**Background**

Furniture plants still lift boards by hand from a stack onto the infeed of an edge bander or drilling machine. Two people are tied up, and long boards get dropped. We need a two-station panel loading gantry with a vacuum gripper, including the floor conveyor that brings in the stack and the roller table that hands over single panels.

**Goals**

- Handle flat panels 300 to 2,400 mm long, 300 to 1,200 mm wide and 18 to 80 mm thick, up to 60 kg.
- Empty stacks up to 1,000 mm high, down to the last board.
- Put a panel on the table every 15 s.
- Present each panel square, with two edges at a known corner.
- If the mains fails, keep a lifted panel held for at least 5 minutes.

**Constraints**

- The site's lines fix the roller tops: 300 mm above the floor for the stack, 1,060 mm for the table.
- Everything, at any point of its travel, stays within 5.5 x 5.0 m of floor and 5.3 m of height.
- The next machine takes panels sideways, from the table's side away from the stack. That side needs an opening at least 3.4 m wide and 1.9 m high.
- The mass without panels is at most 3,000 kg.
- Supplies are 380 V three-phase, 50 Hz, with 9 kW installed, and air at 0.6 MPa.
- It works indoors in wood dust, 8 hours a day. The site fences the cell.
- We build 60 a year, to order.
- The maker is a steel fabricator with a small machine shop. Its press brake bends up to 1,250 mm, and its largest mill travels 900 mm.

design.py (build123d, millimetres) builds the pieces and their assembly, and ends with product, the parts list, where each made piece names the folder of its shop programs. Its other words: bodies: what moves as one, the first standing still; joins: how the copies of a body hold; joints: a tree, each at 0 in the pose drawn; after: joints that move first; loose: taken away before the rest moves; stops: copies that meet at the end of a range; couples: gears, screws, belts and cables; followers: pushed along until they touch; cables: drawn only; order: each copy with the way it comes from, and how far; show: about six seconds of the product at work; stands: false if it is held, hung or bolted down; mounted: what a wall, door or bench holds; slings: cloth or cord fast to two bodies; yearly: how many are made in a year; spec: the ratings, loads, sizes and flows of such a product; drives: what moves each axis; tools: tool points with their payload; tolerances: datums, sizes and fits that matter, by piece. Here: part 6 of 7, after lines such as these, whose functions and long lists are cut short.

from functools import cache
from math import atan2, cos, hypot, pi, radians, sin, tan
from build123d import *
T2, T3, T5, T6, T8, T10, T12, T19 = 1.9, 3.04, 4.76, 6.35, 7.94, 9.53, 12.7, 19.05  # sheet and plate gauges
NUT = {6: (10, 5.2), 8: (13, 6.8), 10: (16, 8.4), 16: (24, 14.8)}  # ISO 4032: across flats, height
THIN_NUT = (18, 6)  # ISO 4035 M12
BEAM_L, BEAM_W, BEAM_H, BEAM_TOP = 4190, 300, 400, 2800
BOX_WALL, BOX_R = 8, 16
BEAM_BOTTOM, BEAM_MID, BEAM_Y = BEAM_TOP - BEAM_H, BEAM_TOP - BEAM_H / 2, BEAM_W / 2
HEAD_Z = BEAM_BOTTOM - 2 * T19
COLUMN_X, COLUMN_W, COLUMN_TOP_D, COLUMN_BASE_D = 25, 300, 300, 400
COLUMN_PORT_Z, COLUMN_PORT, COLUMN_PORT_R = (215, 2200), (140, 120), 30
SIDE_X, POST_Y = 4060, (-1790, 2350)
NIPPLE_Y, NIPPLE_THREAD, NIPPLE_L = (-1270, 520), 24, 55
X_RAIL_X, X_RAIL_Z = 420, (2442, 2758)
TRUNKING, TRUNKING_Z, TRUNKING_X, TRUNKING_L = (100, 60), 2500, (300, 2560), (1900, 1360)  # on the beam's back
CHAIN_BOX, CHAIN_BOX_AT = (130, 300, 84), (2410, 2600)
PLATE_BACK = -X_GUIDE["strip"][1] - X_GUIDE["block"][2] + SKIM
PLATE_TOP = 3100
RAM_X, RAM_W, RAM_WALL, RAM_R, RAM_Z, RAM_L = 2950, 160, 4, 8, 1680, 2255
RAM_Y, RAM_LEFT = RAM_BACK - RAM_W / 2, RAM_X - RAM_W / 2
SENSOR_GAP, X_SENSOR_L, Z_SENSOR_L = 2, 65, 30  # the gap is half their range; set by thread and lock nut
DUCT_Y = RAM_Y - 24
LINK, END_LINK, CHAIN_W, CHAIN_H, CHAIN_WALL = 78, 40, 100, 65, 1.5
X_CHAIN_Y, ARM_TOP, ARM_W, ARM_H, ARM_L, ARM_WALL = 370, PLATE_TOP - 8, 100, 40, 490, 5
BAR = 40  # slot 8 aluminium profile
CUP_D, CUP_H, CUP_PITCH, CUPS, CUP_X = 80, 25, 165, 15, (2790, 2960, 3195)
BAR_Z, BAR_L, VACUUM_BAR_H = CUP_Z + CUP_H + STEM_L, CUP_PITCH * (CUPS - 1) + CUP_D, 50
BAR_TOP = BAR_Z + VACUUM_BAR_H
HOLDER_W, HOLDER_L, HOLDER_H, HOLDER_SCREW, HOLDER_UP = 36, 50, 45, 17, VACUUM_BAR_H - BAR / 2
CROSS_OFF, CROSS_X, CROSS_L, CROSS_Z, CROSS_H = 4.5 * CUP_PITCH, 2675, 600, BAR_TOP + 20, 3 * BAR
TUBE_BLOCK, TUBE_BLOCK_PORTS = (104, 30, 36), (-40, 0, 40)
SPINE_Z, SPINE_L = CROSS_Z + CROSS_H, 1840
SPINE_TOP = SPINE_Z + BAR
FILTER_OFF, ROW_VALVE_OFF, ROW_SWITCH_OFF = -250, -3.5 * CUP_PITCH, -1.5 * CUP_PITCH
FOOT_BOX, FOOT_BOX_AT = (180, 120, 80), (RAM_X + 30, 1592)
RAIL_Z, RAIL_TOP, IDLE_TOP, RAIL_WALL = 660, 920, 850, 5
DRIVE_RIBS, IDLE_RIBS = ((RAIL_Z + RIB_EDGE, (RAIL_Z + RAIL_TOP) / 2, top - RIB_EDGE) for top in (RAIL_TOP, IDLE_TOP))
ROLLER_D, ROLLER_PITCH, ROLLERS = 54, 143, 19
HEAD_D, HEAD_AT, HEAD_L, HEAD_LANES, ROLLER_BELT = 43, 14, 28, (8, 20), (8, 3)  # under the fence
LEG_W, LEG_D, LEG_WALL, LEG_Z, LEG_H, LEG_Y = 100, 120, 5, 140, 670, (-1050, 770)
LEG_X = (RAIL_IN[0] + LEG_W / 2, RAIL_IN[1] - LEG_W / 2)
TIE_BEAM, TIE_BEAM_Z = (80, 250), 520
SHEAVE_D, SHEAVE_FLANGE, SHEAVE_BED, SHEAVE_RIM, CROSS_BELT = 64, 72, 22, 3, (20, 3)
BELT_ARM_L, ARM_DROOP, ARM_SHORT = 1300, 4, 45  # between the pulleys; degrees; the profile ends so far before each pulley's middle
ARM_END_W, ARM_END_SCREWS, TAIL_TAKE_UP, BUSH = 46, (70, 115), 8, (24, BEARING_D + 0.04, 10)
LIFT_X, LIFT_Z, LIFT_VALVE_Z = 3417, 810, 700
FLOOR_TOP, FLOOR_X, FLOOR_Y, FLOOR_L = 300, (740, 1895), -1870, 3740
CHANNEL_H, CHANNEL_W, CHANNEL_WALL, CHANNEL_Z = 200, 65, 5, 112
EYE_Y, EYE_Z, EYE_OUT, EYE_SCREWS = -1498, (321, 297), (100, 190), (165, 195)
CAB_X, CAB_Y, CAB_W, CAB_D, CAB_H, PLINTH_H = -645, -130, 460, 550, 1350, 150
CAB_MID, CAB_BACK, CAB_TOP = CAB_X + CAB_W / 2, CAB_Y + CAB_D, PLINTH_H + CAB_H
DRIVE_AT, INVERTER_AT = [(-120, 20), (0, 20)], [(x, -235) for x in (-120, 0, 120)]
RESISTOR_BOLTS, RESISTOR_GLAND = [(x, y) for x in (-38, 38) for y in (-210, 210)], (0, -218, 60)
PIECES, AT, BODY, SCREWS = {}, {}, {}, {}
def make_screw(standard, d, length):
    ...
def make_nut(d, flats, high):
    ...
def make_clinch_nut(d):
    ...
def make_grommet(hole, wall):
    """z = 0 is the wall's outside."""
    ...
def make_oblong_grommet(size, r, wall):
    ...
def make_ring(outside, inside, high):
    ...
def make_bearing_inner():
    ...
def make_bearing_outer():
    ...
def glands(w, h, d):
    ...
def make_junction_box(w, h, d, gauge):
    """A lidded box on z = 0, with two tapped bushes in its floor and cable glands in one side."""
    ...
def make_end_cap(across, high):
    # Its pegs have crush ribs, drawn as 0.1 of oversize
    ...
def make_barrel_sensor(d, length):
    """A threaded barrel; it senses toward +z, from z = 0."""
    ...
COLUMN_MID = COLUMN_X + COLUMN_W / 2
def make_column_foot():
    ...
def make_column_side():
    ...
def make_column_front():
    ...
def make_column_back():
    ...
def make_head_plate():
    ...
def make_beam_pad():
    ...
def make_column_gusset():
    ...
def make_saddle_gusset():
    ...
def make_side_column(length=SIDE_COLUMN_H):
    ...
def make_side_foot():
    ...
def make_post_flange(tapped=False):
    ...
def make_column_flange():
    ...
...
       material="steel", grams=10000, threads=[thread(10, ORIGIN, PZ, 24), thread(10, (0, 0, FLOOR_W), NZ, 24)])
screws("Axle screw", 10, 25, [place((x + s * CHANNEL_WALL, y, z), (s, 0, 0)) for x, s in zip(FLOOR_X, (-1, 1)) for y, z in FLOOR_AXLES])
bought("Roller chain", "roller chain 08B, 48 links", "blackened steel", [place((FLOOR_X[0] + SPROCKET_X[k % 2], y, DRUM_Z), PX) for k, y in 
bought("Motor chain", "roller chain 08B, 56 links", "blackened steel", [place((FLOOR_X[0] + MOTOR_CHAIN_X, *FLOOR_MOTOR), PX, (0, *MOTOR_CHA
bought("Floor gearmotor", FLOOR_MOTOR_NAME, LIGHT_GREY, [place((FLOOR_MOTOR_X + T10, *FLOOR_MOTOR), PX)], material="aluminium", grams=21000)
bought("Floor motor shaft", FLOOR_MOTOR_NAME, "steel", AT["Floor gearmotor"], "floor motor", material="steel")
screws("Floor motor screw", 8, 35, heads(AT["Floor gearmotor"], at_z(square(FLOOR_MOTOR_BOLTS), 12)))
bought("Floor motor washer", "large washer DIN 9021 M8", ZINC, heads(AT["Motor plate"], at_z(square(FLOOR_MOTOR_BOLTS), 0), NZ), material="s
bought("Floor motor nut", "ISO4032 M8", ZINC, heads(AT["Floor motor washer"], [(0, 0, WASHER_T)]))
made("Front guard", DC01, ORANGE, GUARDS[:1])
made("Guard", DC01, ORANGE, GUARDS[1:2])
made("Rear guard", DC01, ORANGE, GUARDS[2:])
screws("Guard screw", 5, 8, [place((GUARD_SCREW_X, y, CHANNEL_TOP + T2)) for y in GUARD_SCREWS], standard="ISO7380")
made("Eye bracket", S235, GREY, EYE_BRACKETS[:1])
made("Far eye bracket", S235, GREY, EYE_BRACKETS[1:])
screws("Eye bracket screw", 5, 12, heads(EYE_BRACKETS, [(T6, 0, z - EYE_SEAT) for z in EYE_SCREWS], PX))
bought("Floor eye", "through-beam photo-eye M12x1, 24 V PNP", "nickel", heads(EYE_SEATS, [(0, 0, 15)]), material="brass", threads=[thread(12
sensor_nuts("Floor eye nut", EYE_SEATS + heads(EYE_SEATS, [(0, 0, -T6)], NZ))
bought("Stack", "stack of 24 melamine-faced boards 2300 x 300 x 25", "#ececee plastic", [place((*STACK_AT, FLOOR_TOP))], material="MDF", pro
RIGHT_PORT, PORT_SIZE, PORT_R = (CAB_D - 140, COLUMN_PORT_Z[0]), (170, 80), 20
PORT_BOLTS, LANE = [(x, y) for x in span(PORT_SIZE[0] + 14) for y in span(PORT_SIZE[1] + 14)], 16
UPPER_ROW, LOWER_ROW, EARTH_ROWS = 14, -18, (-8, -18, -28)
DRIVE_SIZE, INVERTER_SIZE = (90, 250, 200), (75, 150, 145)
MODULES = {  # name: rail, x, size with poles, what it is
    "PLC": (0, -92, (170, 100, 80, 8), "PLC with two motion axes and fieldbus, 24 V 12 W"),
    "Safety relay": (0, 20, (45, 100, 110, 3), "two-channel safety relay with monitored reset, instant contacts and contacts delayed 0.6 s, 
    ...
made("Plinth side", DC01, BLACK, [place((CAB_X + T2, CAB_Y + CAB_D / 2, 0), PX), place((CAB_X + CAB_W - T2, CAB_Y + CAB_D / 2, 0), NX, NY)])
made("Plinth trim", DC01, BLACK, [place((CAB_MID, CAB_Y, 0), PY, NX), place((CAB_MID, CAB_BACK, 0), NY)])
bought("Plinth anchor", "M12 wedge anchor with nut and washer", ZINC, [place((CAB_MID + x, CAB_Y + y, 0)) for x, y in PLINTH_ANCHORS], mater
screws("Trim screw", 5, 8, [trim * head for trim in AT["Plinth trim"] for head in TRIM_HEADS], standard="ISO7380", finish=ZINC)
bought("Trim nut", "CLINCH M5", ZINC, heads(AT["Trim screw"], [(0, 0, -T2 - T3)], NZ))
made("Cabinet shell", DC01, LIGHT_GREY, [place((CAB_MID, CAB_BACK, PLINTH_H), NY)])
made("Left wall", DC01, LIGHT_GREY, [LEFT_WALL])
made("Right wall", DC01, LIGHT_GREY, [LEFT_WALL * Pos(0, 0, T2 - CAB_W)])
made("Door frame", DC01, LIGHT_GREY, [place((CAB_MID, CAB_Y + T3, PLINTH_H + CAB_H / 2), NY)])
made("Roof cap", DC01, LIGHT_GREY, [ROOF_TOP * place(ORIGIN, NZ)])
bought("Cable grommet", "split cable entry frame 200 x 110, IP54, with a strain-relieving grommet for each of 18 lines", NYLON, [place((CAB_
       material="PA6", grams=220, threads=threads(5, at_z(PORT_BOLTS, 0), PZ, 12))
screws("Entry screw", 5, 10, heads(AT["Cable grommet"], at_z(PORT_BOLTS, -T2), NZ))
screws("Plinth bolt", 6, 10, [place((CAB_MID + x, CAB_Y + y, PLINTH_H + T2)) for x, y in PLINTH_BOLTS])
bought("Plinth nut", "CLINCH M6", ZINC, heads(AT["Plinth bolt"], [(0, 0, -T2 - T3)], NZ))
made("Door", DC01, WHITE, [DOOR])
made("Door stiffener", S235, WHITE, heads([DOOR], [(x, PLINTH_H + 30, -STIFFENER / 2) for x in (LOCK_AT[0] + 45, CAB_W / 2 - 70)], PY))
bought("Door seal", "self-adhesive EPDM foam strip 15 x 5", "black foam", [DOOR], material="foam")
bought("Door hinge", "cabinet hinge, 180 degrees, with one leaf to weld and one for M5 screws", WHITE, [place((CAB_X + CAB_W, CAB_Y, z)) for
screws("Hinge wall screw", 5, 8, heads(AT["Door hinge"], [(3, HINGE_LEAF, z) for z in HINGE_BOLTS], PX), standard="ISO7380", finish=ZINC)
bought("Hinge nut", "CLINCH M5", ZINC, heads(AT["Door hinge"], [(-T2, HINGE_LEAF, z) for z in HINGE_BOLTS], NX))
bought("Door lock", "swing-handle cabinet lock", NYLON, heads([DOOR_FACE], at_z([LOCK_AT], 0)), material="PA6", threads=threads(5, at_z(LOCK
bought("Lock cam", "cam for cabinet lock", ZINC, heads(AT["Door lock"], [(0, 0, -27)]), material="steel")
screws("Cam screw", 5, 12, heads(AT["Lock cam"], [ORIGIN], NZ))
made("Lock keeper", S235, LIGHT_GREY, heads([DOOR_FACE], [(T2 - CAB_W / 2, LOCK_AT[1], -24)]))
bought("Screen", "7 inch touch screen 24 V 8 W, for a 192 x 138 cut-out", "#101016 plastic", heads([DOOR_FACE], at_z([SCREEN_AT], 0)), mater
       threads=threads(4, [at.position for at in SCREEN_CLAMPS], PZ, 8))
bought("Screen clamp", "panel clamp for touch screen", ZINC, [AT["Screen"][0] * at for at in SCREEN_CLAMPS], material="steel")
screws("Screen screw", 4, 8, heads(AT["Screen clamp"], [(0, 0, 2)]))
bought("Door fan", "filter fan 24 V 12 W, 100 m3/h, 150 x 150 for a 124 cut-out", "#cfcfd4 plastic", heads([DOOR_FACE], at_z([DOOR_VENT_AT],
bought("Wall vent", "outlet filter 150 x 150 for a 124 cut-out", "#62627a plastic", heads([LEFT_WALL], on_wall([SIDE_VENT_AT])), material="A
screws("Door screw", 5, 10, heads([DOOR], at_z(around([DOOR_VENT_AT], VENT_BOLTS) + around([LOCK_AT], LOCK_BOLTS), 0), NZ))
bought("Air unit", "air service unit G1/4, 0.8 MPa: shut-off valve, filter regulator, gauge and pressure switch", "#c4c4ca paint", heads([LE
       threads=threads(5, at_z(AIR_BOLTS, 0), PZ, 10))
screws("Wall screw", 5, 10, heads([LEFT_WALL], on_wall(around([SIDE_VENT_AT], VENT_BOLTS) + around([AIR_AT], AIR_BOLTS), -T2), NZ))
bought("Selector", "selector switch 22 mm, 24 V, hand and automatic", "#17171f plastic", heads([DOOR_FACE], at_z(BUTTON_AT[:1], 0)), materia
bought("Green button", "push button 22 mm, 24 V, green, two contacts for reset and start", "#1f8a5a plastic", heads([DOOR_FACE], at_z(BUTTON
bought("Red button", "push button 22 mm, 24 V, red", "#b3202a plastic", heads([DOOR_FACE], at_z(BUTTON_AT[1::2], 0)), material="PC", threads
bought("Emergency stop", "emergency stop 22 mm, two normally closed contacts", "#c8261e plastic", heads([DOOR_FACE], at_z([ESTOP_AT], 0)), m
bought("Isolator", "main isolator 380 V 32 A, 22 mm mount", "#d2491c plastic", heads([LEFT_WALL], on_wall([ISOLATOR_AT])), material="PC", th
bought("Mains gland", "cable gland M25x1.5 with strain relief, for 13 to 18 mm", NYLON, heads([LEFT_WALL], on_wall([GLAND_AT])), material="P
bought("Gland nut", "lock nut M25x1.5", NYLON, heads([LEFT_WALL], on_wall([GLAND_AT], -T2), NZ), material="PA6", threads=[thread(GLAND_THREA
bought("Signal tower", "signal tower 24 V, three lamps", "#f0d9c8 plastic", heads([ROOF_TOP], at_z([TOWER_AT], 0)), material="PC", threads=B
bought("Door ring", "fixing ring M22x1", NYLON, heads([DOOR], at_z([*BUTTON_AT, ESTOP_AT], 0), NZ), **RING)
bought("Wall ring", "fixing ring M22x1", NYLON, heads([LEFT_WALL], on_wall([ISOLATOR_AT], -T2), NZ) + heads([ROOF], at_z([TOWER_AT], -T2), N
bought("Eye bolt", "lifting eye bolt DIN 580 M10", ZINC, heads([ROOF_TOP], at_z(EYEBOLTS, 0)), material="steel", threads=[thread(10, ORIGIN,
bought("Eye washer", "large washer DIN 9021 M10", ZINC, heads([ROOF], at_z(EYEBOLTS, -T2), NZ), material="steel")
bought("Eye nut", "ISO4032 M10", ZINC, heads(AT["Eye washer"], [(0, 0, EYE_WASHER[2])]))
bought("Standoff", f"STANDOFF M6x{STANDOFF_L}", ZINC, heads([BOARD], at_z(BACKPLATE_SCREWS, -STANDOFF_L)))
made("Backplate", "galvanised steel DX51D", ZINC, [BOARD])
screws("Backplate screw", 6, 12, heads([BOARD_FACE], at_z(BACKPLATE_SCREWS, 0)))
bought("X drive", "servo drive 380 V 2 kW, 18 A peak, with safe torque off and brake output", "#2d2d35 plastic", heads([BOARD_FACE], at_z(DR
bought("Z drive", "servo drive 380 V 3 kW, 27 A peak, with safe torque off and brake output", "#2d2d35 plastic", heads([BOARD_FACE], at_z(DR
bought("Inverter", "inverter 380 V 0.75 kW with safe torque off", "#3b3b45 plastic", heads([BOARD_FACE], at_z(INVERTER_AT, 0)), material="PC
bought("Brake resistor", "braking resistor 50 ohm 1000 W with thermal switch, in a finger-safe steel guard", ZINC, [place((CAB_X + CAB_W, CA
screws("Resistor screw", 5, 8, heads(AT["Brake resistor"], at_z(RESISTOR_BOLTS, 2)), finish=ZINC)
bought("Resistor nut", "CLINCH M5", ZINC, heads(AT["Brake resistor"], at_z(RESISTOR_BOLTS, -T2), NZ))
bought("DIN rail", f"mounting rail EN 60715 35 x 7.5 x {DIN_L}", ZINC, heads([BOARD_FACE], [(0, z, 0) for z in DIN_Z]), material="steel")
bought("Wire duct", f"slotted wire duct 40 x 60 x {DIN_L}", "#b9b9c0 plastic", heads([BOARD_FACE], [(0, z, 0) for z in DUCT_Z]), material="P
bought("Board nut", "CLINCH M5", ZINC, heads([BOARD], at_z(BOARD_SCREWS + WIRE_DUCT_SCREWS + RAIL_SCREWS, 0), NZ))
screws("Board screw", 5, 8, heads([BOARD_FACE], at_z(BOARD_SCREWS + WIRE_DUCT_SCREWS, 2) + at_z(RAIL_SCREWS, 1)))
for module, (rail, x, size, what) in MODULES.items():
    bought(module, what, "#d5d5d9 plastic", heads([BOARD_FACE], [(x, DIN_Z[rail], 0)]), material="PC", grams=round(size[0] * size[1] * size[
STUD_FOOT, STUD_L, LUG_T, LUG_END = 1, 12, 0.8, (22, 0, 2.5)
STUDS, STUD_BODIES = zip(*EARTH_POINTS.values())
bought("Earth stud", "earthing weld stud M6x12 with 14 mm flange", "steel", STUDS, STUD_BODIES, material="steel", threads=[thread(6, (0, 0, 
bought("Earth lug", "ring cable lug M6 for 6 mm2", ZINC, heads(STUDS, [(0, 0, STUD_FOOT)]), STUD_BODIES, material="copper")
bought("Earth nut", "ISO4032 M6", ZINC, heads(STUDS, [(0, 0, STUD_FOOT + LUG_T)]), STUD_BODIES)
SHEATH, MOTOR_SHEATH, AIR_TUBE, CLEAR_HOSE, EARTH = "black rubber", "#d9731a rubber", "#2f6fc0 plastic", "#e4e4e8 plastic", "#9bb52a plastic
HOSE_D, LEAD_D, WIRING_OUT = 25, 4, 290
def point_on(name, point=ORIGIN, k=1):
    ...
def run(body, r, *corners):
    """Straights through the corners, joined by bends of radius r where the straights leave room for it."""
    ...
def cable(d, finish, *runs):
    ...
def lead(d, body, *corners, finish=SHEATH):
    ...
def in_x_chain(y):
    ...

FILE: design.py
def in_z_chain(y):
    return [(Z_CHAIN_AT[0] + u, y, Z_CHAIN_AT[1] + v) for u, v in Z_PINS[6:16]]


def cabinet_exit(start, lane, z):
    """From the corners that start lists, down the cabinet and out through the right wall's port."""
    y = CAB_Y + RIGHT_PORT[0] + LANE * (lane - 3)
    return [*start, level(start[-1], z), (CAB_X + CAB_W - 110, y, z)], y


def riser(start, lane):
    """From the cabinet round to the column's lower port, up the column, out of its upper port and into the trunking."""
    low, high = COLUMN_PORT_Z[0] + UPPER_ROW, COLUMN_PORT_Z[1]
    inside, y = cabinet_exit(start, lane, low)
    turn, behind, x = COLUMN_X - 25 - LANE * lane, COLUMN_BASE_D + 70 + LANE * lane, COLUMN_MID + LANE * (lane - 3)
    laid_y, laid_z = trunk_lane(lane)
    return inside + [(turn, y, low), (turn, behind, low), (x, behind, low), (x, BEAM_Y + 40, low), (x, BEAM_Y + 40, high), (x, BEAM_W + 90, high), (x, laid_y, min(BEAM_BOTTOM + 10, laid_z - 90)), (x, laid_y, laid_z)]


def trunk_lane(lane):
    """In line with its gland on the chain box; the pump's cable lies under them all."""
    return point_on("Chain box", CHAIN_BOX_GLANDS[lane])[1:] if lane < len(CHAIN_BOX_GLANDS) else (BEAM_W + 31, TRUNKING_Z - 41)


def trunk(d, finish, start, lane):
    """The fixed line from the cabinet to the chain box."""
    return lead(d, "frame", *riser(start, lane), point_on("Chain box", CHAIN_BOX_GLANDS[lane]), finish=finish)


def from_plug(d, lane, y):
    """The flexing line, from its plug on the chain box round the X chain's bend at y."""
    plug = point_on("Chain box", CHAIN_BOX_PLUGS[lane])
    return run("frame", 5 * d, plug, shifted(plug, -25), (X_CHAIN_AT[0] + 10, y, X_CHAIN_AT[1]), *in_x_chain(y))


def onto_carriage(d, y, *corners):
    end = [(X_CHAIN_AT[0] + u, y, X_CHAIN_AT[1] + v) for u, v in X_PINS[-4:-2]]
    return run("carriage", 4 * d if d == HOSE_D else 5 * d, *end, *corners)


def through_cover(x, z, notch, y):
    """Through the plate's window, up through the left cover's notch, and over the Z chain's arch at y."""
    up = COVER_PORT_X + notch[0], HOSE_LANE + notch[1]
    return [(x, up[1], z), (*up, z), (*up, Z_CHAIN_AT[1] + 3 * END_LINK), *in_z_chain(y)]


def down_the_ram(d, y, *corners):
    return run("ram", 4 * d, (DUCT_X, y, GLIDE_Z + END_LINK), *corners)


def terminal(name, size, x=0, k=1):
    return [point_on(name, (x, 12 - size[1] / 2, size[2] + 6), k)]


def module_face(name, x=0):
    return point_on(name, (x, -12, MODULES[name][2][2]))


def jumper(d, a, b, out=WIRING_OUT):
    return lead(d, "frame", *hanging(a, out), *reversed(hanging(b, out)))


def door_lead(d, start, end, finish=SHEATH):
    """Along the door to its hinge, where an upright loop takes the swing, and on to the backplate."""
    x, near, far, loop = CAB_X + CAB_W - 55, CAB_Y + 75, CAB_Y + 175, 740
    return lead(d, "frame", start, (start[0], near, start[2]), (x, near, start[2]), (x, near, loop), (x, far, loop), (x, far, end[2]), (end[0], far, end[2]), end, finish=finish)


def hanging(start, out=WIRING_OUT):
    """Out of a module's face, to where the lead turns, so far from the cabinet's back."""
    return [start, (start[0], CAB_BACK - out, start[2])]


def field_cable(d, start, lane, *corners, finish=SHEATH, row=LOWER_ROW):
    """From the cabinet along the floor behind the column, where the site lays its floor duct."""
    z = RIGHT_PORT[1] + row
    inside, y = cabinet_exit(start, lane, z)
    x = CAB_X + CAB_W + 76 + LANE * (6 - lane)
    return lead(d, "frame", *inside, (x, y, z), (x, y + 40, d / 2 + 1), (x, FLOOR_WAY + LANE * lane, d / 2 + 1), *corners, finish=finish)


CHAIN_END_Z, DUCT_X, FLOOR_WAY = X_CHAIN_AT[1] + X_PINS[-1][1], Z_CHAIN_AT[0] + Z_PINS[-1][0], 1010
BUS_Y, AIR_Y, Z_POWER_Y, Z_ENCODER_Y, X_POWER_Y, X_ENCODER_Y, HOSE_Y = (X_CHAIN_Y + y for y in (-42, -32, -20, -9, 2, 13, 33))
HOSE_LANE, BUS_LANE, AIR_LANE = (DUCT_Y + y for y in (25, -18, -32))
TURN_X = ARM_X + 100
X_ENCODER, X_POWER = (point_on("X motor", p) for p in X_SOCKETS)
Z_ENCODER, Z_POWER = (point_on("Z motor", p) for p in Z_SOCKETS)
BOX_SWITCHES, BOX_IN, BOX_OUT = (point_on("Carriage box", p) for p in glands(*SHELF_BOX))
GRIPPER_GLANDS, GRIPPER_PLUG = [point_on("Gripper box", p) for p in glands(*FOOT_BOX)], point_on("Gripper box", PLUG_MOUTH)
TABLE_GLANDS = [point_on("Table box", p) for p in glands(*TABLE_BOX)]
INLET, BLOW_OFF, ROW_PORT = point_on("Line filter", FILTER_INLET), point_on("Line filter", (0, 20, FILTER_TOP)), point_on("Line filter", (0, -20, FILTER_TOP))
AIR_IN, PUMP_END, PUMP_MOUTH = point_on("Air unit"), point_on("Vacuum pump", PUMP_GLAND), point_on("Vacuum pump", (0, PUMP_INLET[1] + PUMP_PIPE, PUMP_INLET[2]))
NIPPLES = [point_on("Hose nipple", (0, 0, NIPPLE_L), k) for k in (1, 2)]


def level(point, z):
    return (point[0], point[1], z)


def shifted(point, x=0, y=0, z=0):
    return (point[0] + x, point[1] + y, point[2] + z)


def axis_cables():
    (pump_y, pump_z), deck = trunk_lane(6), HEAD_Z + 7
    under_box = [(CHAIN_BOX_AT[0] + u, pump_y, z) for u, z in ((-190, pump_z), (-90, pump_z - 45), (70, pump_z - 45), (145, pump_z))]
    return [
        trunk(9, SHEATH, hanging(module_face("PLC", -60)), 0),
        cable(9, SHEATH, from_plug(9, 0, BUS_Y), onto_carriage(9, BUS_Y, (TURN_X - 20, BUS_Y, CHAIN_END_Z), (TURN_X - 20, 210, CHAIN_END_Z), (BOX_IN[0], 210, BOX_IN[2]), BOX_IN)),
        trunk(8, AIR_TUBE, [AIR_IN, shifted(AIR_IN, 45)], 1),
        cable(8, AIR_TUBE, from_plug(8, 1, AIR_Y),
              onto_carriage(8, AIR_Y, (TURN_X, AIR_Y, CHAIN_END_Z), (TURN_X, AIR_Y, WINDOW[1] - 50), (WINDOW[0] + 35, 130, WINDOW[1] - 50), *through_cover(WINDOW[0] + 35, WINDOW[1] - 50, (7, 17), AIR_LANE)),
              down_the_ram(8, AIR_LANE, (DUCT_X, AIR_LANE, 1490), (DUCT_X + 25, BLOW_OFF[1] + 45, 1470), (DUCT_X + 25, BLOW_OFF[1], BLOW_OFF[2] + 50), shifted(BLOW_OFF, z=50), BLOW_OFF)),
        trunk(12, MOTOR_SHEATH, terminal("Z drive", DRIVE_SIZE, -15), 2),
        cable(12, MOTOR_SHEATH, from_plug(12, 2, Z_POWER_Y),
              onto_carriage(12, Z_POWER_Y, (TURN_X + 10, Z_POWER_Y, CHAIN_END_Z), (TURN_X + 10, Z_POWER[1], CHAIN_END_Z), level(Z_POWER, CHAIN_END_Z), Z_POWER)),
        trunk(7, SHEATH, terminal("Z drive", DRIVE_SIZE, 15), 3),
        cable(7, SHEATH, from_plug(7, 3, Z_ENCODER_Y),
              onto_carriage(7, Z_ENCODER_Y, (TURN_X + 25, Z_ENCODER_Y, CHAIN_END_Z), (TURN_X + 25, Z_POWER[1] - 25, CHAIN_END_Z), level(Z_ENCODER, CHAIN_END_Z - 15), Z_ENCODER)),
        trunk(11, MOTOR_SHEATH, terminal("X drive", DRIVE_SIZE, -15), 4),
        cable(11, MOTOR_SHEATH, from_plug(11, 4, X_POWER_Y),
              onto_carriage(11, X_POWER_Y, (TURN_X + 40, X_POWER_Y, CHAIN_END_Z), (X_POWER[0], 0, CHAIN_END_Z), level(X_POWER, CHAIN_END_Z), X_POWER)),
        trunk(7, SHEATH, terminal("X drive", DRIVE_SIZE, 15), 5),
        cable(7, SHEATH, from_plug(7, 5, X_ENCODER_Y),
              onto_carriage(7, X_ENCODER_Y, (TURN_X + 48, X_ENCODER_Y, CHAIN_END_Z), (X_POWER[0] + 25, 0, CHAIN_END_Z), level(X_ENCODER, CHAIN_END_Z - 12), X_ENCODER)),
        cable(9, SHEATH, run("carriage", 40, BOX_OUT, shifted(BOX_OUT, y=110), (WINDOW[0] - 30, BOX_OUT[1] + 110, WINDOW[1] + 55), *through_cover(WINDOW[0] - 30, WINDOW[1] + 55, (7, -8), BUS_LANE)),
              down_the_ram(9, BUS_LANE, (DUCT_X, BUS_LANE, RAM_Z - 30), (DUCT_X - 30, BUS_LANE + 50, 1540), (DUCT_X - 30, BUS_LANE + 50, 1420), level(GRIPPER_PLUG, 1420), GRIPPER_PLUG)),
        cable(HOSE_D, SHEATH, run("frame", 110, NIPPLES[1], level(NIPPLES[1], X_CHAIN_AT[1]), (SIDE_X - 400, HOSE_Y, X_CHAIN_AT[1]), *in_x_chain(HOSE_Y)),
              onto_carriage(HOSE_D, HOSE_Y, (TURN_X + 50, HOSE_Y, CHAIN_END_Z), (TURN_X + 50, HOSE_Y, WINDOW[1]), (WINDOW[0], 140, WINDOW[1]), *through_cover(WINDOW[0], WINDOW[1], (-13, 0), HOSE_LANE)),
              down_the_ram(HOSE_D, HOSE_LANE, (DUCT_X, HOSE_LANE, RAM_Z - 50), (DUCT_X - 50, HOSE_LANE + 20, SPINE_TOP), (DUCT_X - 110, INLET[1] + 60, SPINE_Z), shifted(INLET, -110), INLET)),
        cable(32, CLEAR_HOSE, run("frame", 150, PUMP_MOUTH, level(NIPPLES[0], PUMP_MOUTH[2]), NIPPLES[0])),
        lead(11, "frame", *riser(hanging(module_face("Pump starter")), 6), *under_box, (TRUNKING_X[1] + TRUNKING_L[1] + 10, pump_y, pump_z), (PUMP_PORT[0], BEAM_W + 55, PUMP_PORT[1]), (PUMP_PORT[0], -80, PUMP_PORT[1]),
             (SIDE_X - 70, -300, deck), (SIDE_X - 70, PUMP_END[1] + 330, deck + 10), (PUMP_END[0] - 25, PUMP_END[1] + 170, deck), level(PUMP_END, deck - 45), shifted(PUMP_END, z=12)),
    ]


def switch_leads():
    left, right = (point_on("X limit switch", (0, 0, -X_SENSOR_L - 6), k) for k in (1, 2))
    upper, lower, slow = (point_on("Z limit switch", (0, 0, -Z_SENSOR_L - 6), k) for k in (1, 2, 3))
    gland = lambda y: [shifted(BOX_SWITCHES, y=y), BOX_SWITCHES]
    past_rail = PLATE_BACK + 9
    return [
        lead(LEAD_D, "carriage", left, shifted(left, y=-35), shifted(left, -25, -35, 160), shifted(left, -25, 70, 160), (BOX_SWITCHES[0], -20, PLATE_TOP - 80), *gland(63)),
        lead(LEAD_D, "carriage", right, shifted(right, y=-35), shifted(right, 0, -35, 150), shifted(right, 0, -3, 290), shifted(right, 0, -3, 405), (3090, 100, PLATE_TOP + 4), (BOX_SWITCHES[0], 100, PLATE_TOP + 4), *gland(90)),
        lead(LEAD_D, "carriage", upper, shifted(upper, y=18), shifted(upper, 40, 18), (upper[0] + 60, past_rail, X_RAIL_Z[1] - 35), (upper[0] + 60, past_rail, BEAM_TOP + 20), (upper[0] + 60, 110, BEAM_TOP + 90),
             (BOX_SWITCHES[0], 110, PLATE_TOP - 140), *gland(193)),
        lead(LEAD_D, "carriage", lower, shifted(lower, y=145), (BOX_SWITCHES[0], lower[1] + 145, PLATE_TOP - 120), *gland(186)),
        lead(LEAD_D, "carriage", slow, shifted(slow, y=140), (BOX_SWITCHES[0], slow[1] + 140, slow[2]), *gland(180)),
    ]


def cup_tubes():
    """Each cup of the rear rows has a tube from its zone's manifold. The tubes are tied in a bundle before the cross bar, and then drop to run along their row or pass over to its end."""
    lines, low, cups = [], BAR_TOP + 35, [*range(FRONT_CUPS - 1, -1, -1), *range(FRONT_CUPS, CUPS)]
    tube = lambda r, *corners: lines.append(cable(6, SHEATH, run("ram", r, *corners)))
    for n in range(2 * CUPS):
        rear, cup = n // CUPS, cups[n % CUPS]
        start, end = point_on("Push fitting", (0, 0, 14), n + 1), point_on("Long stem", (0, 0, HOLDER_H + 12), rear * CUPS + cup + 1)
        way, beyond, fan = (1 if start[1] > RAM_Y else -1), round((abs(end[1] - RAM_Y) - CROSS_OFF) / CUP_PITCH + 0.5), 6 * (n % 3)
        tie = ((CUP_X[2] - 70 if rear else CUP_X[1] - 130) + fan, RAM_Y + way * (CROSS_OFF - 60), SPINE_TOP + 30 + 6 * (n % 2))
        arch = [start, shifted(start, z=45 + 2 * fan), tie]
        if beyond < 1:
            lane = (end[0] - 55 - fan, RAM_Y + way * (CROSS_OFF - 150), low + 6 * (n % 2))
            along = [lane, (lane[0], end[1] + 50 * way, lane[2])] if beyond < -1 else []
            tube(60, *arch, (lane[0] - 20, lane[1] + 20 * way, CROSS_Z + 70), *along, level(end, low + 25), end)
        elif rear:
            tube(160, *arch, (end[0] - 20, (tie[1] + end[1]) / 2 + 30 * way, SPINE_TOP + 10), level(end, low + 40), end)
        else:
            port = (way + 1) // 2 * len(TUBE_BLOCK_PORTS) + (2, 1, 3)[beyond - 1]
            inlet, outlet = (point_on("Block fitting", (0, 0, 14), port + k) for k in (0, 2 * len(TUBE_BLOCK_PORTS)))
            tube(50, *arch, (tie[0] + 10, inlet[1] + 60 * way, SPINE_Z - 25), shifted(inlet, y=60 * way), inlet)
            tube(30, outlet, level(outlet, low + 15), *([(outlet[0], end[1] - 60 * way, low + 5)] if beyond > 1 else []), level(end, low + 15), end)
    return lines


def gripper_lines():
    lines, deck = cup_tubes(), SPINE_TOP + 50
    beside = lambda side: RAM_X + side * (CHEEK_X + T8 + 14)

    def from_box(side, *corners, d=LEAD_D):
        """Down from a gland, and along one side of the spine, under the filter's bowl."""
        gland = GRIPPER_GLANDS[side > 0]
        dip = [(beside(side), RAM_Y + FILTER_OFF + y, SPINE_TOP + 8) for y in (45, -45)] if side > 0 and corners[0][1] < RAM_Y else []
        lines.append(lead(d, "ram", gland, level(gland, deck), (beside(side), gland[1], deck), *dip, (beside(side), corners[0][1], deck), *corners))

    for k in range(1, len(MANIFOLDS) + 1):
        mouth, coil = point_on("Zone valve", VALVE_MOUTH, k), point_on("Zone valve", VALVE_COIL, k)
        side, way = (1 if mouth[0] > RAM_X else -1), (1 if mouth[1] > RAM_Y else -1)
        port = point_on("Line filter", (side * FILTER_SIDE[0], way * FILTER_END, FILTER_SIDE[1]))
        lines.append(lead(12, "ram", port, shifted(port, y=35 * way), shifted(mouth, y=-35 * way), mouth))
        from_box(side, shifted(coil, 35 * side, -30 * way, 40), shifted(coil, z=40), coil)
    mouth, coil, probe = point_on("Zone valve", VALVE_MOUTH, 5), point_on("Zone valve", VALVE_COIL, 5), point_on("Panel probe", (0, 0, PROBE_L))
    lines.append(cable(12, SHEATH, run("ram", 110, ROW_PORT, shifted(ROW_PORT, z=60), level(mouth, deck + 30), mouth)))
    from_box(-1, shifted(coil, 25, 60, 40), shifted(coil, 25), coil)
    from_box(-1, (probe[0], probe[1] + 240, SPINE_Z + 25), level(probe, SPINE_Z + 25), probe)
    coil, gland = point_on("Line filter", shifted(FILTER_COIL, y=12, z=-8)), GRIPPER_GLANDS[1]
    lines.append(lead(5, "ram", gland, level(gland, deck), (gland[0], coil[1] + 45, deck), (coil[0], coil[1] + 35, coil[2]), coil))
    for k in range(1, len(AT["Vacuum switch"]) + 1):
        top = point_on("Vacuum switch", (0, 0, 46), k)
        side = 1 if top[0] > RAM_X else -1
        from_box(side, shifted(top, 30 * side, 60 if top[1] < RAM_Y else -60, 30), shifted(top, z=30), top)
    return lines


def conveyor_lines():
    """Two conduits hang in loops under the roller table: one has the eye's and the valve's leads, the other the cylinders' air."""
    floor_box = point_on("Floor gearmotor", (-125, 0, 220))
    eye, eyes = point_on("Table eye", (0, 0, -71)), [point_on("Floor eye", (0, 0, -51), k) for k in (1, 2)]
    under, over = TIE_BEAM_Z - TIE_BEAM[1] / 2 - 30, TIE_BEAM_Z + TIE_BEAM[1] / 2 + 15
    feed = lambda gland, lane, d: [(gland[0] - 200, FLOOR_WAY + LANE * lane, d / 2 + 1), level(gland, d / 2 + 1), gland]
    strip = lambda x: hanging(module_face("Terminals", x), 160)
    lines = [
        field_cable(10, terminal("Inverter", INVERTER_SIZE, 0, 1), 1, *feed(TABLE_GLANDS[2], 1, 10)),
        field_cable(10, terminal("Inverter", INVERTER_SIZE, 0, 2), 6, (floor_box[0], FLOOR_WAY + 6 * LANE, 6), (floor_box[0], floor_box[1] - 120, floor_box[2]), floor_box),
        field_cable(10, terminal("Inverter", INVERTER_SIZE, 0, 3), 7, *feed(TABLE_GLANDS[2], 7, 10)),
        field_cable(7, strip(-100), 2, *feed(TABLE_GLANDS[1], 2, 7)),
        field_cable(8, [AIR_IN, shifted(AIR_IN, 60)], 3, *feed(TABLE_GLANDS[1], 3, 8), finish=AIR_TUBE),
    ]
    for k, (tail, out) in enumerate(zip(eyes, (-25, 25))):
        way, x = FLOOR_WAY + LANE * (4 + k), FLOOR_X[0] + 140 + 10 * k
        lines.append(field_cable(LEAD_D, strip(-60 + 30 * k), 4 + k, (x - 100, way, 3), (x, way, CHANNEL_Z - 28), (x, EYE_Y, CHANNEL_Z - 28), level(shifted(tail, out), CHANNEL_Z - 28), shifted(tail, out), tail))
    gland, inboard = TABLE_GLANDS[0], LEG_X[0] + 170
    round_leg = [gland, level(gland, under - 30), (inboard, gland[1], under - 30), (inboard, LEG_Y[1] - 140, under)]
    for name in ("Table gearmotor", "Cross gearmotor"):
        box = point_on(name, GEARMOTOR_BOX)
        lines.append(lead(10, "frame", *round_leg, (inboard + 60, 450, RAIL_Z - 50), level(box, RAIL_Z - 50), box))
    split = (inboard, LEG_Y[0] + 220, over)
    for sag in (0, 45):
        lines.append(cable(16, SHEATH, run("frame", 400, *round_leg, (LEG_X[0], 330, RAIL_Z - 30), (LEG_X[0], 290 + sag, under + 110 - sag), (LEG_X[0], -130, under + 60 - sag), (LEG_X[0], -620, RAIL_Z - 70), split)))
    lines.append(lead(LEAD_D, "frame", split, level(eye, over + 60), eye))
    up, supply, down = (point_on("Valve fitting", (0, 0, FITTING_L), k) for k in (1, 2, 3))
    coil, lane = point_on("Lift valve", LIFT_VALVE_COIL), LIFT_X - 90
    lines.append(lead(LEAD_D, "frame", coil, shifted(coil, -30), (coil[0] - 30, split[1], over), split))
    lines.append(lead(8, "frame", supply, shifted(supply, y=-45), (lane, supply[1] - 45, over), (lane, split[1], over), split))
    for outlet, port_at in zip((down, up), LIFT_PORTS):
        for k in range(1, len(AT["Lift cylinder"]) + 1):
            port = point_on("Lift cylinder", port_at, k)
            behind = [(lane, outlet[1] - 60, over + 10), (lane, LEG_Y[0] + 200, over + 10)] if port[1] > LEG_Y[0] else [(lane, outlet[1] - 130, port[2])]
            lines.append(lead(8, "frame", outlet, shifted(outlet, y=-60), *behind, (lane, port[1], port[2]), port))
    return lines


def cabinet_wiring():
    isolator, gland = point_on("Isolator", (0, 0, -32)), point_on("Mains gland", (0, 0, 28))
    breaker = lambda x: module_face("Breakers", x)
    branch, control = lambda x: module_face("Branch breakers", x), breaker(54)
    face = lambda name, size, k=1, z=20: point_on(name, (0, z, size[2]), k)
    rear = lambda name, depth, k=1: point_on(name, (0, 0, -depth), k)
    tower, resistor = rear("Signal tower", 32), point_on("Brake resistor", RESISTOR_GLAND)
    to_resistor, _ = cabinet_exit(hanging(face("Z drive", DRIVE_SIZE, z=-40)), 7, RIGHT_PORT[1] + UPPER_ROW)
    return [
        lead(14, "frame", shifted(gland, -55, z=-60), shifted(gland, -55), shifted(gland, 130), (gland[0] + 130, *isolator[1:]), isolator),
        lead(14, "frame", isolator, shifted(isolator, 70), (isolator[0] + 70, isolator[1] + 30, breaker(-45)[2]), *reversed(hanging(breaker(-45), 180))),
        jumper(9, breaker(-27), module_face("Contactor", -15)), jumper(7, breaker(-36), module_face("Pump starter", 10), 160), jumper(7, breaker(18), module_face("Power supply"), 180),
        jumper(9, module_face("Contactor", 15), branch(-95)),
        *(jumper(9, branch(x), face(name, DRIVE_SIZE)) for name, x in (("X drive", -81), ("Z drive", -27))),
        *(jumper(7, branch(x), face("Inverter", INVERTER_SIZE, k)) for k, x in ((1, 27), (2, 81), (3, 36))),
        jumper(LEAD_D, module_face("Power supply", -20), control, 175),
        lead(8, "frame", *to_resistor, level(resistor, to_resistor[-1][2]), resistor),
        jumper(LEAD_D, control, module_face("PLC", 70), 170), jumper(LEAD_D, module_face("Safety relay", -10), module_face("Contactor", 22)),
        *(jumper(6, module_face("PLC", x), face(name, DRIVE_SIZE, z=90)) for name, x in (("X drive", -30), ("Z drive", -10))), jumper(8, module_face("PLC", 10), module_face("Terminals"), WIRING_OUT + 20),
        jumper(7, face("X drive", DRIVE_SIZE, z=-15), face("Z drive", DRIVE_SIZE, z=-15)), *(jumper(LEAD_D, control, face(name, DRIVE_SIZE, z=110)) for name in ("X drive", "Z drive")),
        *(jumper(LEAD_D, module_face("Safety relay"), face(name, DRIVE_SIZE, z=55)) for name in ("X drive", "Z drive")),
        *(jumper(LEAD_D, module_face(name, x), face("Inverter", INVERTER_SIZE, k, z)) for name, x, z in (("Safety relay", 18, 45), ("PLC", -45, 62)) for k in range(1, len(INVERTER_AT) + 1)),
        jumper(LEAD_D, control, module_face("Safety relay", -18), 190), jumper(LEAD_D, module_face("PLC", 20), module_face("Pump starter", -10), 200),
        jumper(LEAD_D, module_face("Safety relay", -14), module_face("PLC", 62), 180), jumper(5, module_face("Safety relay", 5), module_face("Terminals", 30), WIRING_OUT + 35),
        door_lead(LEAD_D, rear("Green button", 32), module_face("Safety relay", 14)),
        lead(LEAD_D, "frame", shifted(AIR_IN, z=7), shifted(AIR_IN, 30, z=7), (AIR_IN[0] + 30, AIR_IN[1], module_face("Terminals")[2]), *reversed(hanging(module_face("Terminals", -135), CAB_BACK - AIR_IN[1]))),
        door_lead(LEAD_D, rear("Emergency stop", 32), module_face("Safety relay", 10)), door_lead(6, rear("Screen", 38), module_face("PLC", 30)),
        door_lead(LEAD_D, point_on("Door fan", (45, 45, -45)), module_face("Terminals", 130)),
        *(door_lead(LEAD_D, rear(name, 32, k), module_face("PLC", x)) for name, k, x in (("Selector", 1, 40), ("Green button", 1, 45), ("Red button", 1, 50), ("Red button", 2, 55))),
        lead(5, "frame", tower, shifted(tower, z=-50), *reversed(hanging(module_face("PLC", 78), 180))),
    ]


def earth_leads():
    """Green and yellow, 6 mm2: the mains' own, from the isolator's earth terminal to the terminal strip; from there to the cabinet, its door, the gantry and both conveyors; from the two boxes to the carriage and the gripper."""
    shell, door, column, floor, table, carriage, ram = (point_on("Earth lug", LUG_END, k) for k in range(1, len(STUDS) + 1))
    strip, gland = lambda x: hanging(module_face("Terminals", x), 160), GRIPPER_GLANDS[2]
    wire = lambda body, *corners: lead(5, body, *corners, finish=EARTH)
    mains = point_on("Isolator", (0, -6, -32))
    return [
        wire("frame", mains, shifted(mains, 40), (mains[0] + 40, mains[1], strip(-145)[0][2]), *reversed(strip(-145))),
        wire("frame", *strip(-120), level(strip(-120)[1], shell[2]), shell),
        wire("frame", door, shifted(door, z=60), (door[0], CAB_Y + 150, door[2] + 60), (door[0], CAB_Y + 150, strip(0)[0][2]), (strip(145)[0][0], CAB_Y + 200, strip(0)[0][2]), strip(145)[0]),
        field_cable(5, strip(100), 0, (column[0], FLOOR_WAY, 3.5), (column[0], column[1] + 120, 3.5), shifted(column, y=40), column, finish=EARTH, row=EARTH_ROWS[0]),
        field_cable(5, strip(80), 0, (floor[0] - 60, FLOOR_WAY, 3.5), (floor[0] - 60, FLOOR_WAY, floor[2]), shifted(floor, y=30), floor, finish=EARTH, row=EARTH_ROWS[1]),
        field_cable(5, strip(60), 0, (table[0] - 100, FLOOR_WAY, 3.5), (table[0], FLOOR_WAY - 30, 120), shifted(table, z=-60), table, finish=EARTH, row=EARTH_ROWS[2]),
        wire("carriage", BOX_OUT, shifted(BOX_OUT, y=70), (carriage[0], BOX_OUT[1] + 70, BOX_OUT[2]), shifted(carriage, z=25), carriage),
        wire("ram", gland, shifted(gland, z=-50), (ram[0] + 25, RAM_Y - 30, gland[2] - 50), shifted(ram, z=-35), ram),
    ]


if __name__ == "__main__":
    assembly = Compound(children=[
        AT["Column foot"][0] * make_column_foot(),  # Column foot-1
        *[at * make_column_side() for at in AT["Column side"]],  # Column side
        AT["Column front"][0] * make_column_front(),  # Column front-1
        AT["Column back"][0] * make_column_back(),  # Column back-1
        *[at * make_oblong_grommet(COLUMN_PORT, COLUMN_PORT_R, T8) for at in AT["Column grommet"]],  # Column grommet
        AT["Head plate"][0] * make_head_plate(),  # Head plate-1
        *[at * make_column_gusset() for at in AT["Column gusset"]],  # Column gusset
        *[at * make_side_foot() for at in AT["Side foot"]],  # Side foot
        *[at * make_side_column() for at in AT["Side column"]],  # Side column
        *[at * make_column_flange() for at in AT["Column flange"]],  # Column flange
        *[at * make_floor_anchor() for at in AT["Floor anchor"]],  # Floor anchor
        AT["Side beam"][0] * make_side_beam(),  # Side beam-1
        *[at * make_beam_post() for at in AT["Beam post"]],  # Beam post
        *[at * make_post_flange() for at in AT["Post flange"]],  # Post flange
        AT["Pump seat"][0] * make_pump_seat(),  # Pump seat-1
        AT["Post cap"][0] * make_post_cap(),  # Post cap-1
        AT["Saddle plate"][0] * make_saddle_plate(),  # Saddle plate-1
        *[at * make_saddle_gusset() for at in AT["Saddle gusset"]],  # Saddle gusset
        *[at * make_screw(*SCREWS["Post bolt"]) for at in AT["Post bolt"]],  # Post bolt
        *[at * make_hose_nipple() for at in AT["Hose nipple"]],  # Hose nipple
        AT["Vacuum pump"][0] * make_vacuum_pump(),  # Vacuum pump-1
        *[at * make_screw(*SCREWS["Pump screw"]) for at in AT["Pump screw"]],  # Pump screw
        AT["Main beam"][0] * make_main_beam(),  # Main beam-1
        *[at * make_beam_rib() for at in AT["Beam rib"]],  # Beam rib
        *[at * make_beam_cap() for at in AT["Beam cap"]],  # Beam cap
        *[at * make_beam_pad() for at in AT["Beam pad"]],  # Beam pad
        *[at * make_x_rail_seat() for at in AT["X rail seat"]],  # X rail seat
        *[at * make_screw(*SCREWS["Beam bolt"]) for at in AT["Beam bolt"]],  # Beam bolt
        *[at * make_dowel() for at in AT["Beam dowel"]],  # Beam dowel
        *[at * make_x_rail() for at in AT["X rail"]],  # X rail
        *[at * make_x_block() for at in AT["X block"]],  # X block
        *[at * make_screw(*SCREWS["X rail screw"]) for at in AT["X rail screw"]],  # X rail screw
        *[at * make_rail_stop() for at in AT["Rail stop"]],  # Rail stop
        *[at * make_screw(*SCREWS["Rail stop screw"]) for at in AT["Rail stop screw"]],  # Rail stop screw
        *[at * make_buffer_bracket() for at in AT["Buffer bracket"]],  # Buffer bracket
        *[at * make_buffer_rib() for at in AT["Buffer rib"]],  # Buffer rib
        *[at * make_screw(*SCREWS["Buffer screw"]) for at in AT["Buffer screw"]],  # Buffer screw
        *[at * make_buffer() for at in AT["Buffer"]],  # Buffer
        *[at * make_nut(12, *THIN_NUT) for at in AT["Buffer nut"]],  # Buffer nut
        *[at * make_cam_rail() for at in AT["Cam rail"]],  # Cam rail
        *[at * make_switch_dog() for at in AT["Switch dog"]],  # Switch dog
        *[at * make_screw(*SCREWS["Cam rail screw"]) for at in AT["Cam rail screw"]],  # Cam rail screw
        *[at * make_screw(*SCREWS["Dog screw"]) for at in AT["Dog screw"]],  # Dog screw
        *[at * make_chain_tray() for at in AT["Chain tray"]],  # Chain tray

        AT["Left trunking"][0] * make_trunking(TRUNKING_L[0]),  # Left trunking-1
        AT["Left trunking lid"][0] * make_trunking_lid(TRUNKING_L[0]),  # Left trunking lid-1
        AT["Right trunking"][0] * make_trunking(TRUNKING_L[1]),  # Right trunking-1
        AT["Right trunking lid"][0] * make_trunking_lid(TRUNKING_L[1]),  # Right trunking lid-1
        *[at * make_ring(*TRUNKING_WASHER) for at in AT["Trunking washer"]],  # Trunking washer
        *[at * make_screw(*SCREWS["Trunking screw"]) for at in AT["Trunking screw"]],  # Trunking screw
        AT["Chain box"][0] * make_chain_box(),  # Chain box-1
        *[at * make_screw(*SCREWS["Chain box screw"]) for at in AT["Chain box screw"]],  # Chain box screw
        *[at * make_grommet(PUMP_HOLE, BOX_WALL) for at in AT["Pump grommet"]],  # Pump grommet
        *[at * make_screw(*SCREWS["Tray screw"]) for at in AT["Tray screw"]],  # Tray screw
        AT["Carriage plate"][0] * make_carriage_plate(),  # Carriage plate-1
        AT["Chain arm"][0] * make_chain_arm(),  # Chain arm-1
        *[at * make_striker() for at in AT["Striker"]],  # Striker
        *[at * make_screw(*SCREWS["Striker screw"]) for at in AT["Striker screw"]],  # Striker screw
        *[at * make_ring(*LOCK_WASHER) for at in AT["X block washer"]],  # X block washer
        *[at * make_screw(*SCREWS["X block screw"]) for at in AT["X block screw"]],  # X block screw
        *[at * make_screw(*SCREWS["Z block screw"]) for at in AT["Z block screw"]],  # Z block screw
        AT["Ram stop"][0] * make_ram_stop(),  # Ram stop-1
        *[at * make_screw(*SCREWS["Ram stop screw"]) for at in AT["Ram stop screw"]],  # Ram stop screw
        *[at * make_adapter_dowel() for at in AT["Ram stop dowel"]],  # Ram stop dowel
        *[at * make_bumper() for at in AT["Bumper"]],  # Bumper
        *[at * make_barrel_sensor(12, X_SENSOR_L) for at in AT["X limit switch"]],  # X limit switch
        *[at * make_barrel_sensor(12, Z_SENSOR_L) for at in AT["Z limit switch"]],  # Z limit switch
        *[at * make_nut(12, *THIN_NUT) for at in AT["Switch nut"]],  # Switch nut
        AT["Chain shelf"][0] * make_chain_shelf(),  # Chain shelf-1
        *[at * make_screw(*SCREWS["Shelf screw"]) for at in AT["Shelf screw"]],  # Shelf screw
        AT["Carriage box"][0] * make_junction_box(*SHELF_BOX, SHELF_BOX_BOLTS),  # Carriage box-1
        *[at * make_screw(*SCREWS["Carriage box screw"]) for at in AT["Carriage box screw"]],  # Carriage box screw
        *[at * make_cover_post() for at in AT["Cover post"]],  # Cover post
        AT["Left cover"][0] * make_left_cover(),  # Left cover-1
        AT["Right cover"][0] * make_right_cover(),  # Right cover-1
        *[at * make_ball_stud() for at in AT["Ball stud"]],  # Ball stud
        *[at * make_ball_socket() for at in AT["Ball socket"]],  # Ball socket
        AT["X reducer"][0] * make_x_reducer(),  # X reducer-1
        AT["X reducer shaft"][0] * make_x_reducer_shaft(),  # X reducer shaft-1
        AT["X reducer input"][0] * make_reducer_input(),  # X reducer input-1
        AT["X hub screw"][0] * make_screw(*SCREWS["X hub screw"]),  # X hub screw-1
        *[at * make_screw(*SCREWS["X reducer screw"]) for at in AT["X reducer screw"]],  # X reducer screw
        AT["X motor"][0] * make_x_motor(),  # X motor-1
        AT["X motor fan"][0] * make_x_motor_fan(),  # X motor fan-1
        AT["X motor shaft"][0] * make_motor_shaft(),  # X motor shaft-1
        *[at * make_screw(*SCREWS["X motor screw"]) for at in AT["X motor screw"]],  # X motor screw
        AT["X pulley"][0] * make_pulley(),  # X pulley-1
        AT["X key"][0] * make_key(),  # X key-1
        AT["X pulley screw"][0] * make_screw(*SCREWS["X pulley screw"]),  # X pulley screw-1
        *[at * make_x_idler_pin() for at in AT["X idler pin"]],  # X idler pin
        *[at * make_screw(*SCREWS["X pin bolt"]) for at in AT["X pin bolt"]],  # X pin bolt
        *[at * make_idler() for at in AT["X idler"]],  # X idler
        *[at * make_bearing_inner() for at in AT["X bearing inner"]],  # X bearing inner
        *[at * make_bearing_outer() for at in AT["X bearing outer"]],  # X bearing outer
        *[at * make_large_washer() for at in AT["X pin washer"]],  # X pin washer
        *[at * make_screw(*SCREWS["X pin screw"]) for at in AT["X pin screw"]],  # X pin screw
        AT["X belt"][0] * make_x_belt(),  # X belt-1
        AT["X belt wrap"][0] * make_belt_wrap(),  # X belt wrap-1
        *[at * make_belt_anchor() for at in AT["X belt anchor"]],  # X belt anchor
        *[at * make_belt_shoe() for at in AT["X belt shoe"]],  # X belt shoe
        *[at * make_belt_clamp() for at in AT["X belt clamp"]],  # X belt clamp
        *[at * make_screw(*SCREWS["X clamp screw"]) for at in AT["X clamp screw"]],  # X clamp screw
        *[at * make_screw(*SCREWS["X tension screw"]) for at in AT["X tension screw"]],  # X tension screw
        *[at * make_nut(8, *NUT[8]) for at in AT["X tension nut"]],  # X tension nut
        AT["Z reducer"][0] * make_z_reducer(),  # Z reducer-1
        AT["Z reducer shaft"][0] * make_z_reducer_shaft(),  # Z reducer shaft-1
        AT["Z reducer input"][0] * make_reducer_input(),  # Z reducer input-1
        AT["Z hub screw"][0] * make_screw(*SCREWS["Z hub screw"]),  # Z hub screw-1
        *[at * make_screw(*SCREWS["Z reducer screw"]) for at in AT["Z reducer screw"]],  # Z reducer screw
        AT["Z motor"][0] * make_z_motor(),  # Z motor-1
        AT["Z motor fan"][0] * make_z_motor_fan(),  # Z motor fan-1
        AT["Z motor shaft"][0] * make_motor_shaft(),  # Z motor shaft-1
        *[at * make_screw(*SCREWS["Z motor screw"]) for at in AT["Z motor screw"]],  # Z motor screw
        AT["Z pulley"][0] * make_pulley(),  # Z pulley-1
        AT["Z key"][0] * make_key(),  # Z key-1
        AT["Z pulley screw"][0] * make_screw(*SCREWS["Z pulley screw"]),  # Z pulley screw-1
        *[at * make_z_idler_pin() for at in AT["Z idler pin"]],  # Z idler pin
        *[at * make_screw(*SCREWS["Z pin bolt"]) for at in AT["Z pin bolt"]],  # Z pin bolt
        *[at * make_idler() for at in AT["Z idler"]],  # Z idler
        *[at * make_bearing_inner() for at in AT["Z bearing inner"]],  # Z bearing inner
        *[at * make_bearing_outer() for at in AT["Z bearing outer"]],  # Z bearing outer
        *[at * make_large_washer() for at in AT["Z pin washer"]],  # Z pin washer
        *[at * make_screw(*SCREWS["Z pin screw"]) for at in AT["Z pin screw"]],  # Z pin screw
        AT["Z belt"][0] * make_z_belt(),  # Z belt-1
        AT["Z belt wrap"][0] * make_belt_wrap(),  # Z belt wrap-1
        *[at * make_belt_anchor() for at in AT["Z belt anchor"]],  # Z belt anchor
        *[at * make_belt_shoe() for at in AT["Z belt shoe"]],  # Z belt shoe
        *[at * make_belt_clamp() for at in AT["Z belt clamp"]],  # Z belt clamp
        *[at * make_screw(*SCREWS["Z clamp screw"]) for at in AT["Z clamp screw"]],  # Z clamp screw
        *[at * make_screw(*SCREWS["Z tension screw"]) for at in AT["Z tension screw"]],  # Z tension screw
        *[at * make_nut(8, *NUT[8]) for at in AT["Z tension nut"]],  # Z tension nut
        AT["X chain"][0] * make_x_chain(),  # X chain-1
        AT["Z chain"][0] * make_z_chain(),  # Z chain-1
        *[at * make_screw(*SCREWS["X chain screw"]) for at in AT["X chain screw"]],  # X chain screw
        *[at * make_screw(*SCREWS["Z chain screw"]) for at in AT["Z chain screw"]],  # Z chain screw
        *[at * make_clinch_nut(5) for at in AT["Chain nut"]],  # Chain nut
        AT["Ram"][0] * make_ram(),  # Ram-1
        AT["Ram cap"][0] * make_ram_cap(),  # Ram cap-1
        AT["Ram flange"][0] * make_ram_flange(),  # Ram flange-1
        *[at * make_z_rail_seat() for at in AT["Z rail seat"]],  # Z rail seat
        *[at * make_ram_catch() for at in AT["Ram catch"]],  # Ram catch
        AT["Cable duct"][0] * make_cable_duct(),  # Cable duct-1
        AT["Chain pad"][0] * make_chain_pad(),  # Chain pad-1
        AT["Glide strip"][0] * make_glide_strip(),  # Glide strip-1
        *[at * make_z_rail() for at in AT["Z rail"]],  # Z rail
        *[at * make_z_block() for at in AT["Z block"]],  # Z block
        *[at * make_screw(*SCREWS["Z rail screw"]) for at in AT["Z rail screw"]],  # Z rail screw
        AT["Adapter plate"][0] * make_adapter_plate(),  # Adapter plate-1
        *[at * make_adapter_cheek() for at in AT["Adapter cheek"]],  # Adapter cheek
        AT["Adapter web"][0] * make_adapter_web(),  # Adapter web-1
        *[at * make_screw(*SCREWS["Adapter bolt"]) for at in AT["Adapter bolt"]],  # Adapter bolt
        *[at * make_adapter_dowel() for at in AT["Adapter dowel"]],  # Adapter dowel
        AT["Gripper box"][0] * make_gripper_box(),  # Gripper box-1
        *[at * make_screw(*SCREWS["Gripper box screw"]) for at in AT["Gripper box screw"]],  # Gripper box screw
        AT["Spine"][0] * make_spine(),  # Spine-1
        *[at * make_screw(*SCREWS["Cheek screw"]) for at in AT["Cheek screw"]],  # Cheek screw
        *[at * make_cross_bar() for at in AT["Cross bar"]],  # Cross bar
        *[at * make_slot_plate() for at in AT["Slot plate"]],  # Slot plate
        *[at * make_screw(*SCREWS["Cross bar screw"]) for at in AT["Cross bar screw"]],  # Cross bar screw
        *[at * make_row_carrier() for at in AT["Row carrier"]],  # Row carrier
        *[at * make_clamp_plate() for at in AT["Clamp plate"]],  # Clamp plate
        *[at * make_screw(*SCREWS["Carrier screw"]) for at in AT["Carrier screw"]],  # Carrier screw
        *[at * make_tube_block() for at in AT["Tube block"]],  # Tube block
        *[at * make_screw(*SCREWS["Tube block screw"]) for at in AT["Tube block screw"]],  # Tube block screw
        *[at * make_push_fitting() for at in AT["Block fitting"]],  # Block fitting
        AT["Vacuum bar"][0] * make_vacuum_bar(),  # Vacuum bar-1
        *[at * make_cup_bar() for at in AT["Cup bar"]],  # Cup bar
        *[at * make_screw(*SCREWS["Vacuum bar screw"]) for at in AT["Vacuum bar screw"]],  # Vacuum bar screw
        *[at * make_screw(*SCREWS["Cup bar screw"]) for at in AT["Cup bar screw"]],  # Cup bar screw
        *[at * make_cup_holder() for at in AT["Cup holder"]],  # Cup holder
        *[at * make_screw(*SCREWS["Holder screw"]) for at in AT["Holder screw"]],  # Holder screw
        *[at * make_stem(11) for at in AT["Short stem"]],  # Short stem
        *[at * make_stem_rod() for at in AT["Short stem rod"]],  # Short stem rod
        *[at * make_stem(HOLDER_H) for at in AT["Long stem"]],  # Long stem
        *[at * make_stem_rod() for at in AT["Long stem rod"]],  # Long stem rod
        *[at * make_cup() for at in AT["Cup"]],  # Cup
        AT["Probe holder"][0] * make_probe_holder(),  # Probe holder-1
        AT["Probe screw"][0] * make_screw(*SCREWS["Probe screw"]),  # Probe screw-1
        AT["Panel probe"][0] * make_panel_probe(),  # Panel probe-1
        AT["Probe pin"][0] * make_probe_pin(),  # Probe pin-1
        AT["Probe nut"][0] * make_nut(16, 24, 8),  # Probe nut-1
        *[at * make_gallery_plug() for at in AT["Gallery plug"]],  # Gallery plug
        *[at * make_end_cap(1, VACUUM_BAR_H / BAR) for at in AT["Vacuum bar cap"]],  # Vacuum bar cap
        *[at * make_end_cap(1, 1) for at in AT["Bar cap"]],  # Bar cap
        *[at * make_end_cap(1, 3) for at in AT["Cross bar cap"]],  # Cross bar cap
        *[at * make_end_cap(3, 1) for at in AT["Spine cap"]],  # Spine cap
        *[at * make_manifold() for at in AT["Manifold"]],  # Manifold
        *[at * make_screw(*SCREWS["Manifold screw"]) for at in AT["Manifold screw"]],  # Manifold screw
        *[at * make_zone_valve() for at in AT["Zone valve"]],  # Zone valve
        *[at * make_push_fitting() for at in AT["Push fitting"]],  # Push fitting
        *[at * make_port_plug() for at in AT["Port plug"]],  # Port plug
        *[at * make_vacuum_switch() for at in AT["Vacuum switch"]],  # Vacuum switch
        AT["Line filter"][0] * make_line_filter(),  # Line filter-1
        *[at * make_screw(*SCREWS["Filter screw"]) for at in AT["Filter screw"]],  # Filter screw
        AT["Panel"][0] * make_panel(),  # Panel-1
        *[at * make_table_leg() for at in AT["Table leg"]],  # Table leg
        *[at * make_table_beam() for at in AT["Table beam"]],  # Table beam
        *[at * make_foot_tube() for at in AT["Foot tube"]],  # Foot tube
        *[at * make_foot_plate() for at in AT["Foot plate"]],  # Foot plate
        *[at * make_large_washer() for at in AT["Foot washer"]],  # Foot washer
        *[at * make_screw(*SCREWS["Foot screw"]) for at in AT["Foot screw"]],  # Foot screw
        AT["Table box"][0] * make_table_box(),  # Table box-1
        *[at * make_screw(*SCREWS["Table box screw"]) for at in AT["Table box screw"]],  # Table box screw
        AT["Drive side"][0] * make_drive_side(),  # Drive side-1
        AT["Idle side"][0] * make_idle_side(),  # Idle side-1
        *[at * make_screw(*SCREWS["Leg screw"]) for at in AT["Leg screw"]],  # Leg screw
        *[at * make_side_cap(DRIVE_RIBS) for at in AT["Side cap"]],  # Side cap
        *[at * make_side_cap(IDLE_RIBS) for at in AT["Low side cap"]],  # Low side cap
        *[at * make_roller_post() for at in AT["Roller post"]],  # Roller post
        *[at * make_roller_bracket() for at in AT["Roller bracket"]],  # Roller bracket
        *[at * make_screw(*SCREWS["Bracket screw"]) for at in AT["Bracket screw"]],  # Bracket screw
        *[at * make_screw(*SCREWS["Roller post screw"]) for at in AT["Roller post screw"]],  # Roller post screw
        *[at * make_table_axle() for at in AT["Table axle"]],  # Table axle
        *[at * make_table_roller() for at in AT["Table roller"]],  # Table roller
        *[at * make_screw(*SCREWS["Table axle screw"]) for at in AT["Table axle screw"]],  # Table axle screw
        *[at * make_pulley_stud(*BRIDGE_STUD) for at in AT["Bridge stud"]],  # Bridge stud
        *[at * make_bridge_pulley() for at in AT["Bridge pulley"]],  # Bridge pulley
        *[at * make_belt_loop(ROLLER_PITCH, HEAD_D, *ROLLER_BELT) for at in AT["Roller belt"]],  # Roller belt
        *[at * make_belt_loop(BRIDGE_CENTRES, HEAD_D, *ROLLER_BELT) for at in AT["Bridge belt"]],  # Bridge belt
        *[at * make_motor_mount() for at in AT["Motor mount"]],  # Motor mount
        *[at * make_screw(*SCREWS["Mount screw"]) for at in AT["Mount screw"]],  # Mount screw
        AT["Table gearmotor"][0] * make_table_gearmotor(),  # Table gearmotor-1
        AT["Table motor shaft"][0] * make_table_motor_shaft(),  # Table motor shaft-1
        AT["Cross gearmotor"][0] * make_cross_gearmotor(),  # Cross gearmotor-1
        AT["Cross motor shaft"][0] * make_cross_motor_shaft(),  # Cross motor shaft-1
        *[at * make_large_washer() for at in AT["Table motor washer"]],  # Table motor washer
        *[at * make_screw(*SCREWS["Table motor screw"]) for at in AT["Table motor screw"]],  # Table motor screw
        AT["Side shaft"][0] * make_side_shaft(),  # Side shaft-1
        *[at * make_bearing_plate() for at in AT["Bearing plate"]],  # Bearing plate
        *[at * make_screw(*SCREWS["Bearing plate screw"]) for at in AT["Bearing plate screw"]],  # Bearing plate screw
        *[at * make_bearing_outer() for at in AT["Shaft bearing outer"]],  # Shaft bearing outer
        *[at * make_bearing_inner() for at in AT["Shaft bearing inner"]],  # Shaft bearing inner
        *[at * make_belt_pulley() for at in AT["Belt pulley"]],  # Belt pulley
        *[at * make_screw(*SCREWS["Belt pulley screw"]) for at in AT["Belt pulley screw"]],  # Belt pulley screw
        AT["Cross drive belt"][0] * make_belt_loop(hypot(*CROSS_DRIVE), SHEAVE_D, *CROSS_BELT),  # Cross drive belt-1
        *[at * make_belt_arm() for at in AT["Belt arm"]],  # Belt arm
        *[at * make_arm_head() for at in AT["Arm head"]],  # Arm head
        *[at * make_ring(*BUSH) for at in AT["Arm bush"]],  # Arm bush
        AT["Shaft collar"][0] * make_shaft_collar(),  # Shaft collar-1
        AT["Collar screw"][0] * make_screw(*SCREWS["Collar screw"]),  # Collar screw-1
        *[at * make_arm_tail() for at in AT["Arm tail"]],  # Arm tail
        *[at * make_arm_lug() for at in AT["Arm lug"]],  # Arm lug
        *[at * make_screw(*SCREWS["Arm screw"]) for at in AT["Arm screw"]],  # Arm screw
        *[at * make_pulley_stud(*TAIL_STUD) for at in AT["Tail stud"]],  # Tail stud
        *[at * make_tail_pulley() for at in AT["Tail pulley"]],  # Tail pulley
        *[at * make_belt_loop(BELT_ARM_L, SHEAVE_D, *CROSS_BELT) for at in AT["Cross belt"]],  # Cross belt
        AT["Lift bar"][0] * make_lift_bar(),  # Lift bar-1
        *[at * make_tube_plug() for at in AT["Lift bar plug"]],  # Lift bar plug
        *[at * make_screw(*SCREWS["Lift bar screw"]) for at in AT["Lift bar screw"]],  # Lift bar screw
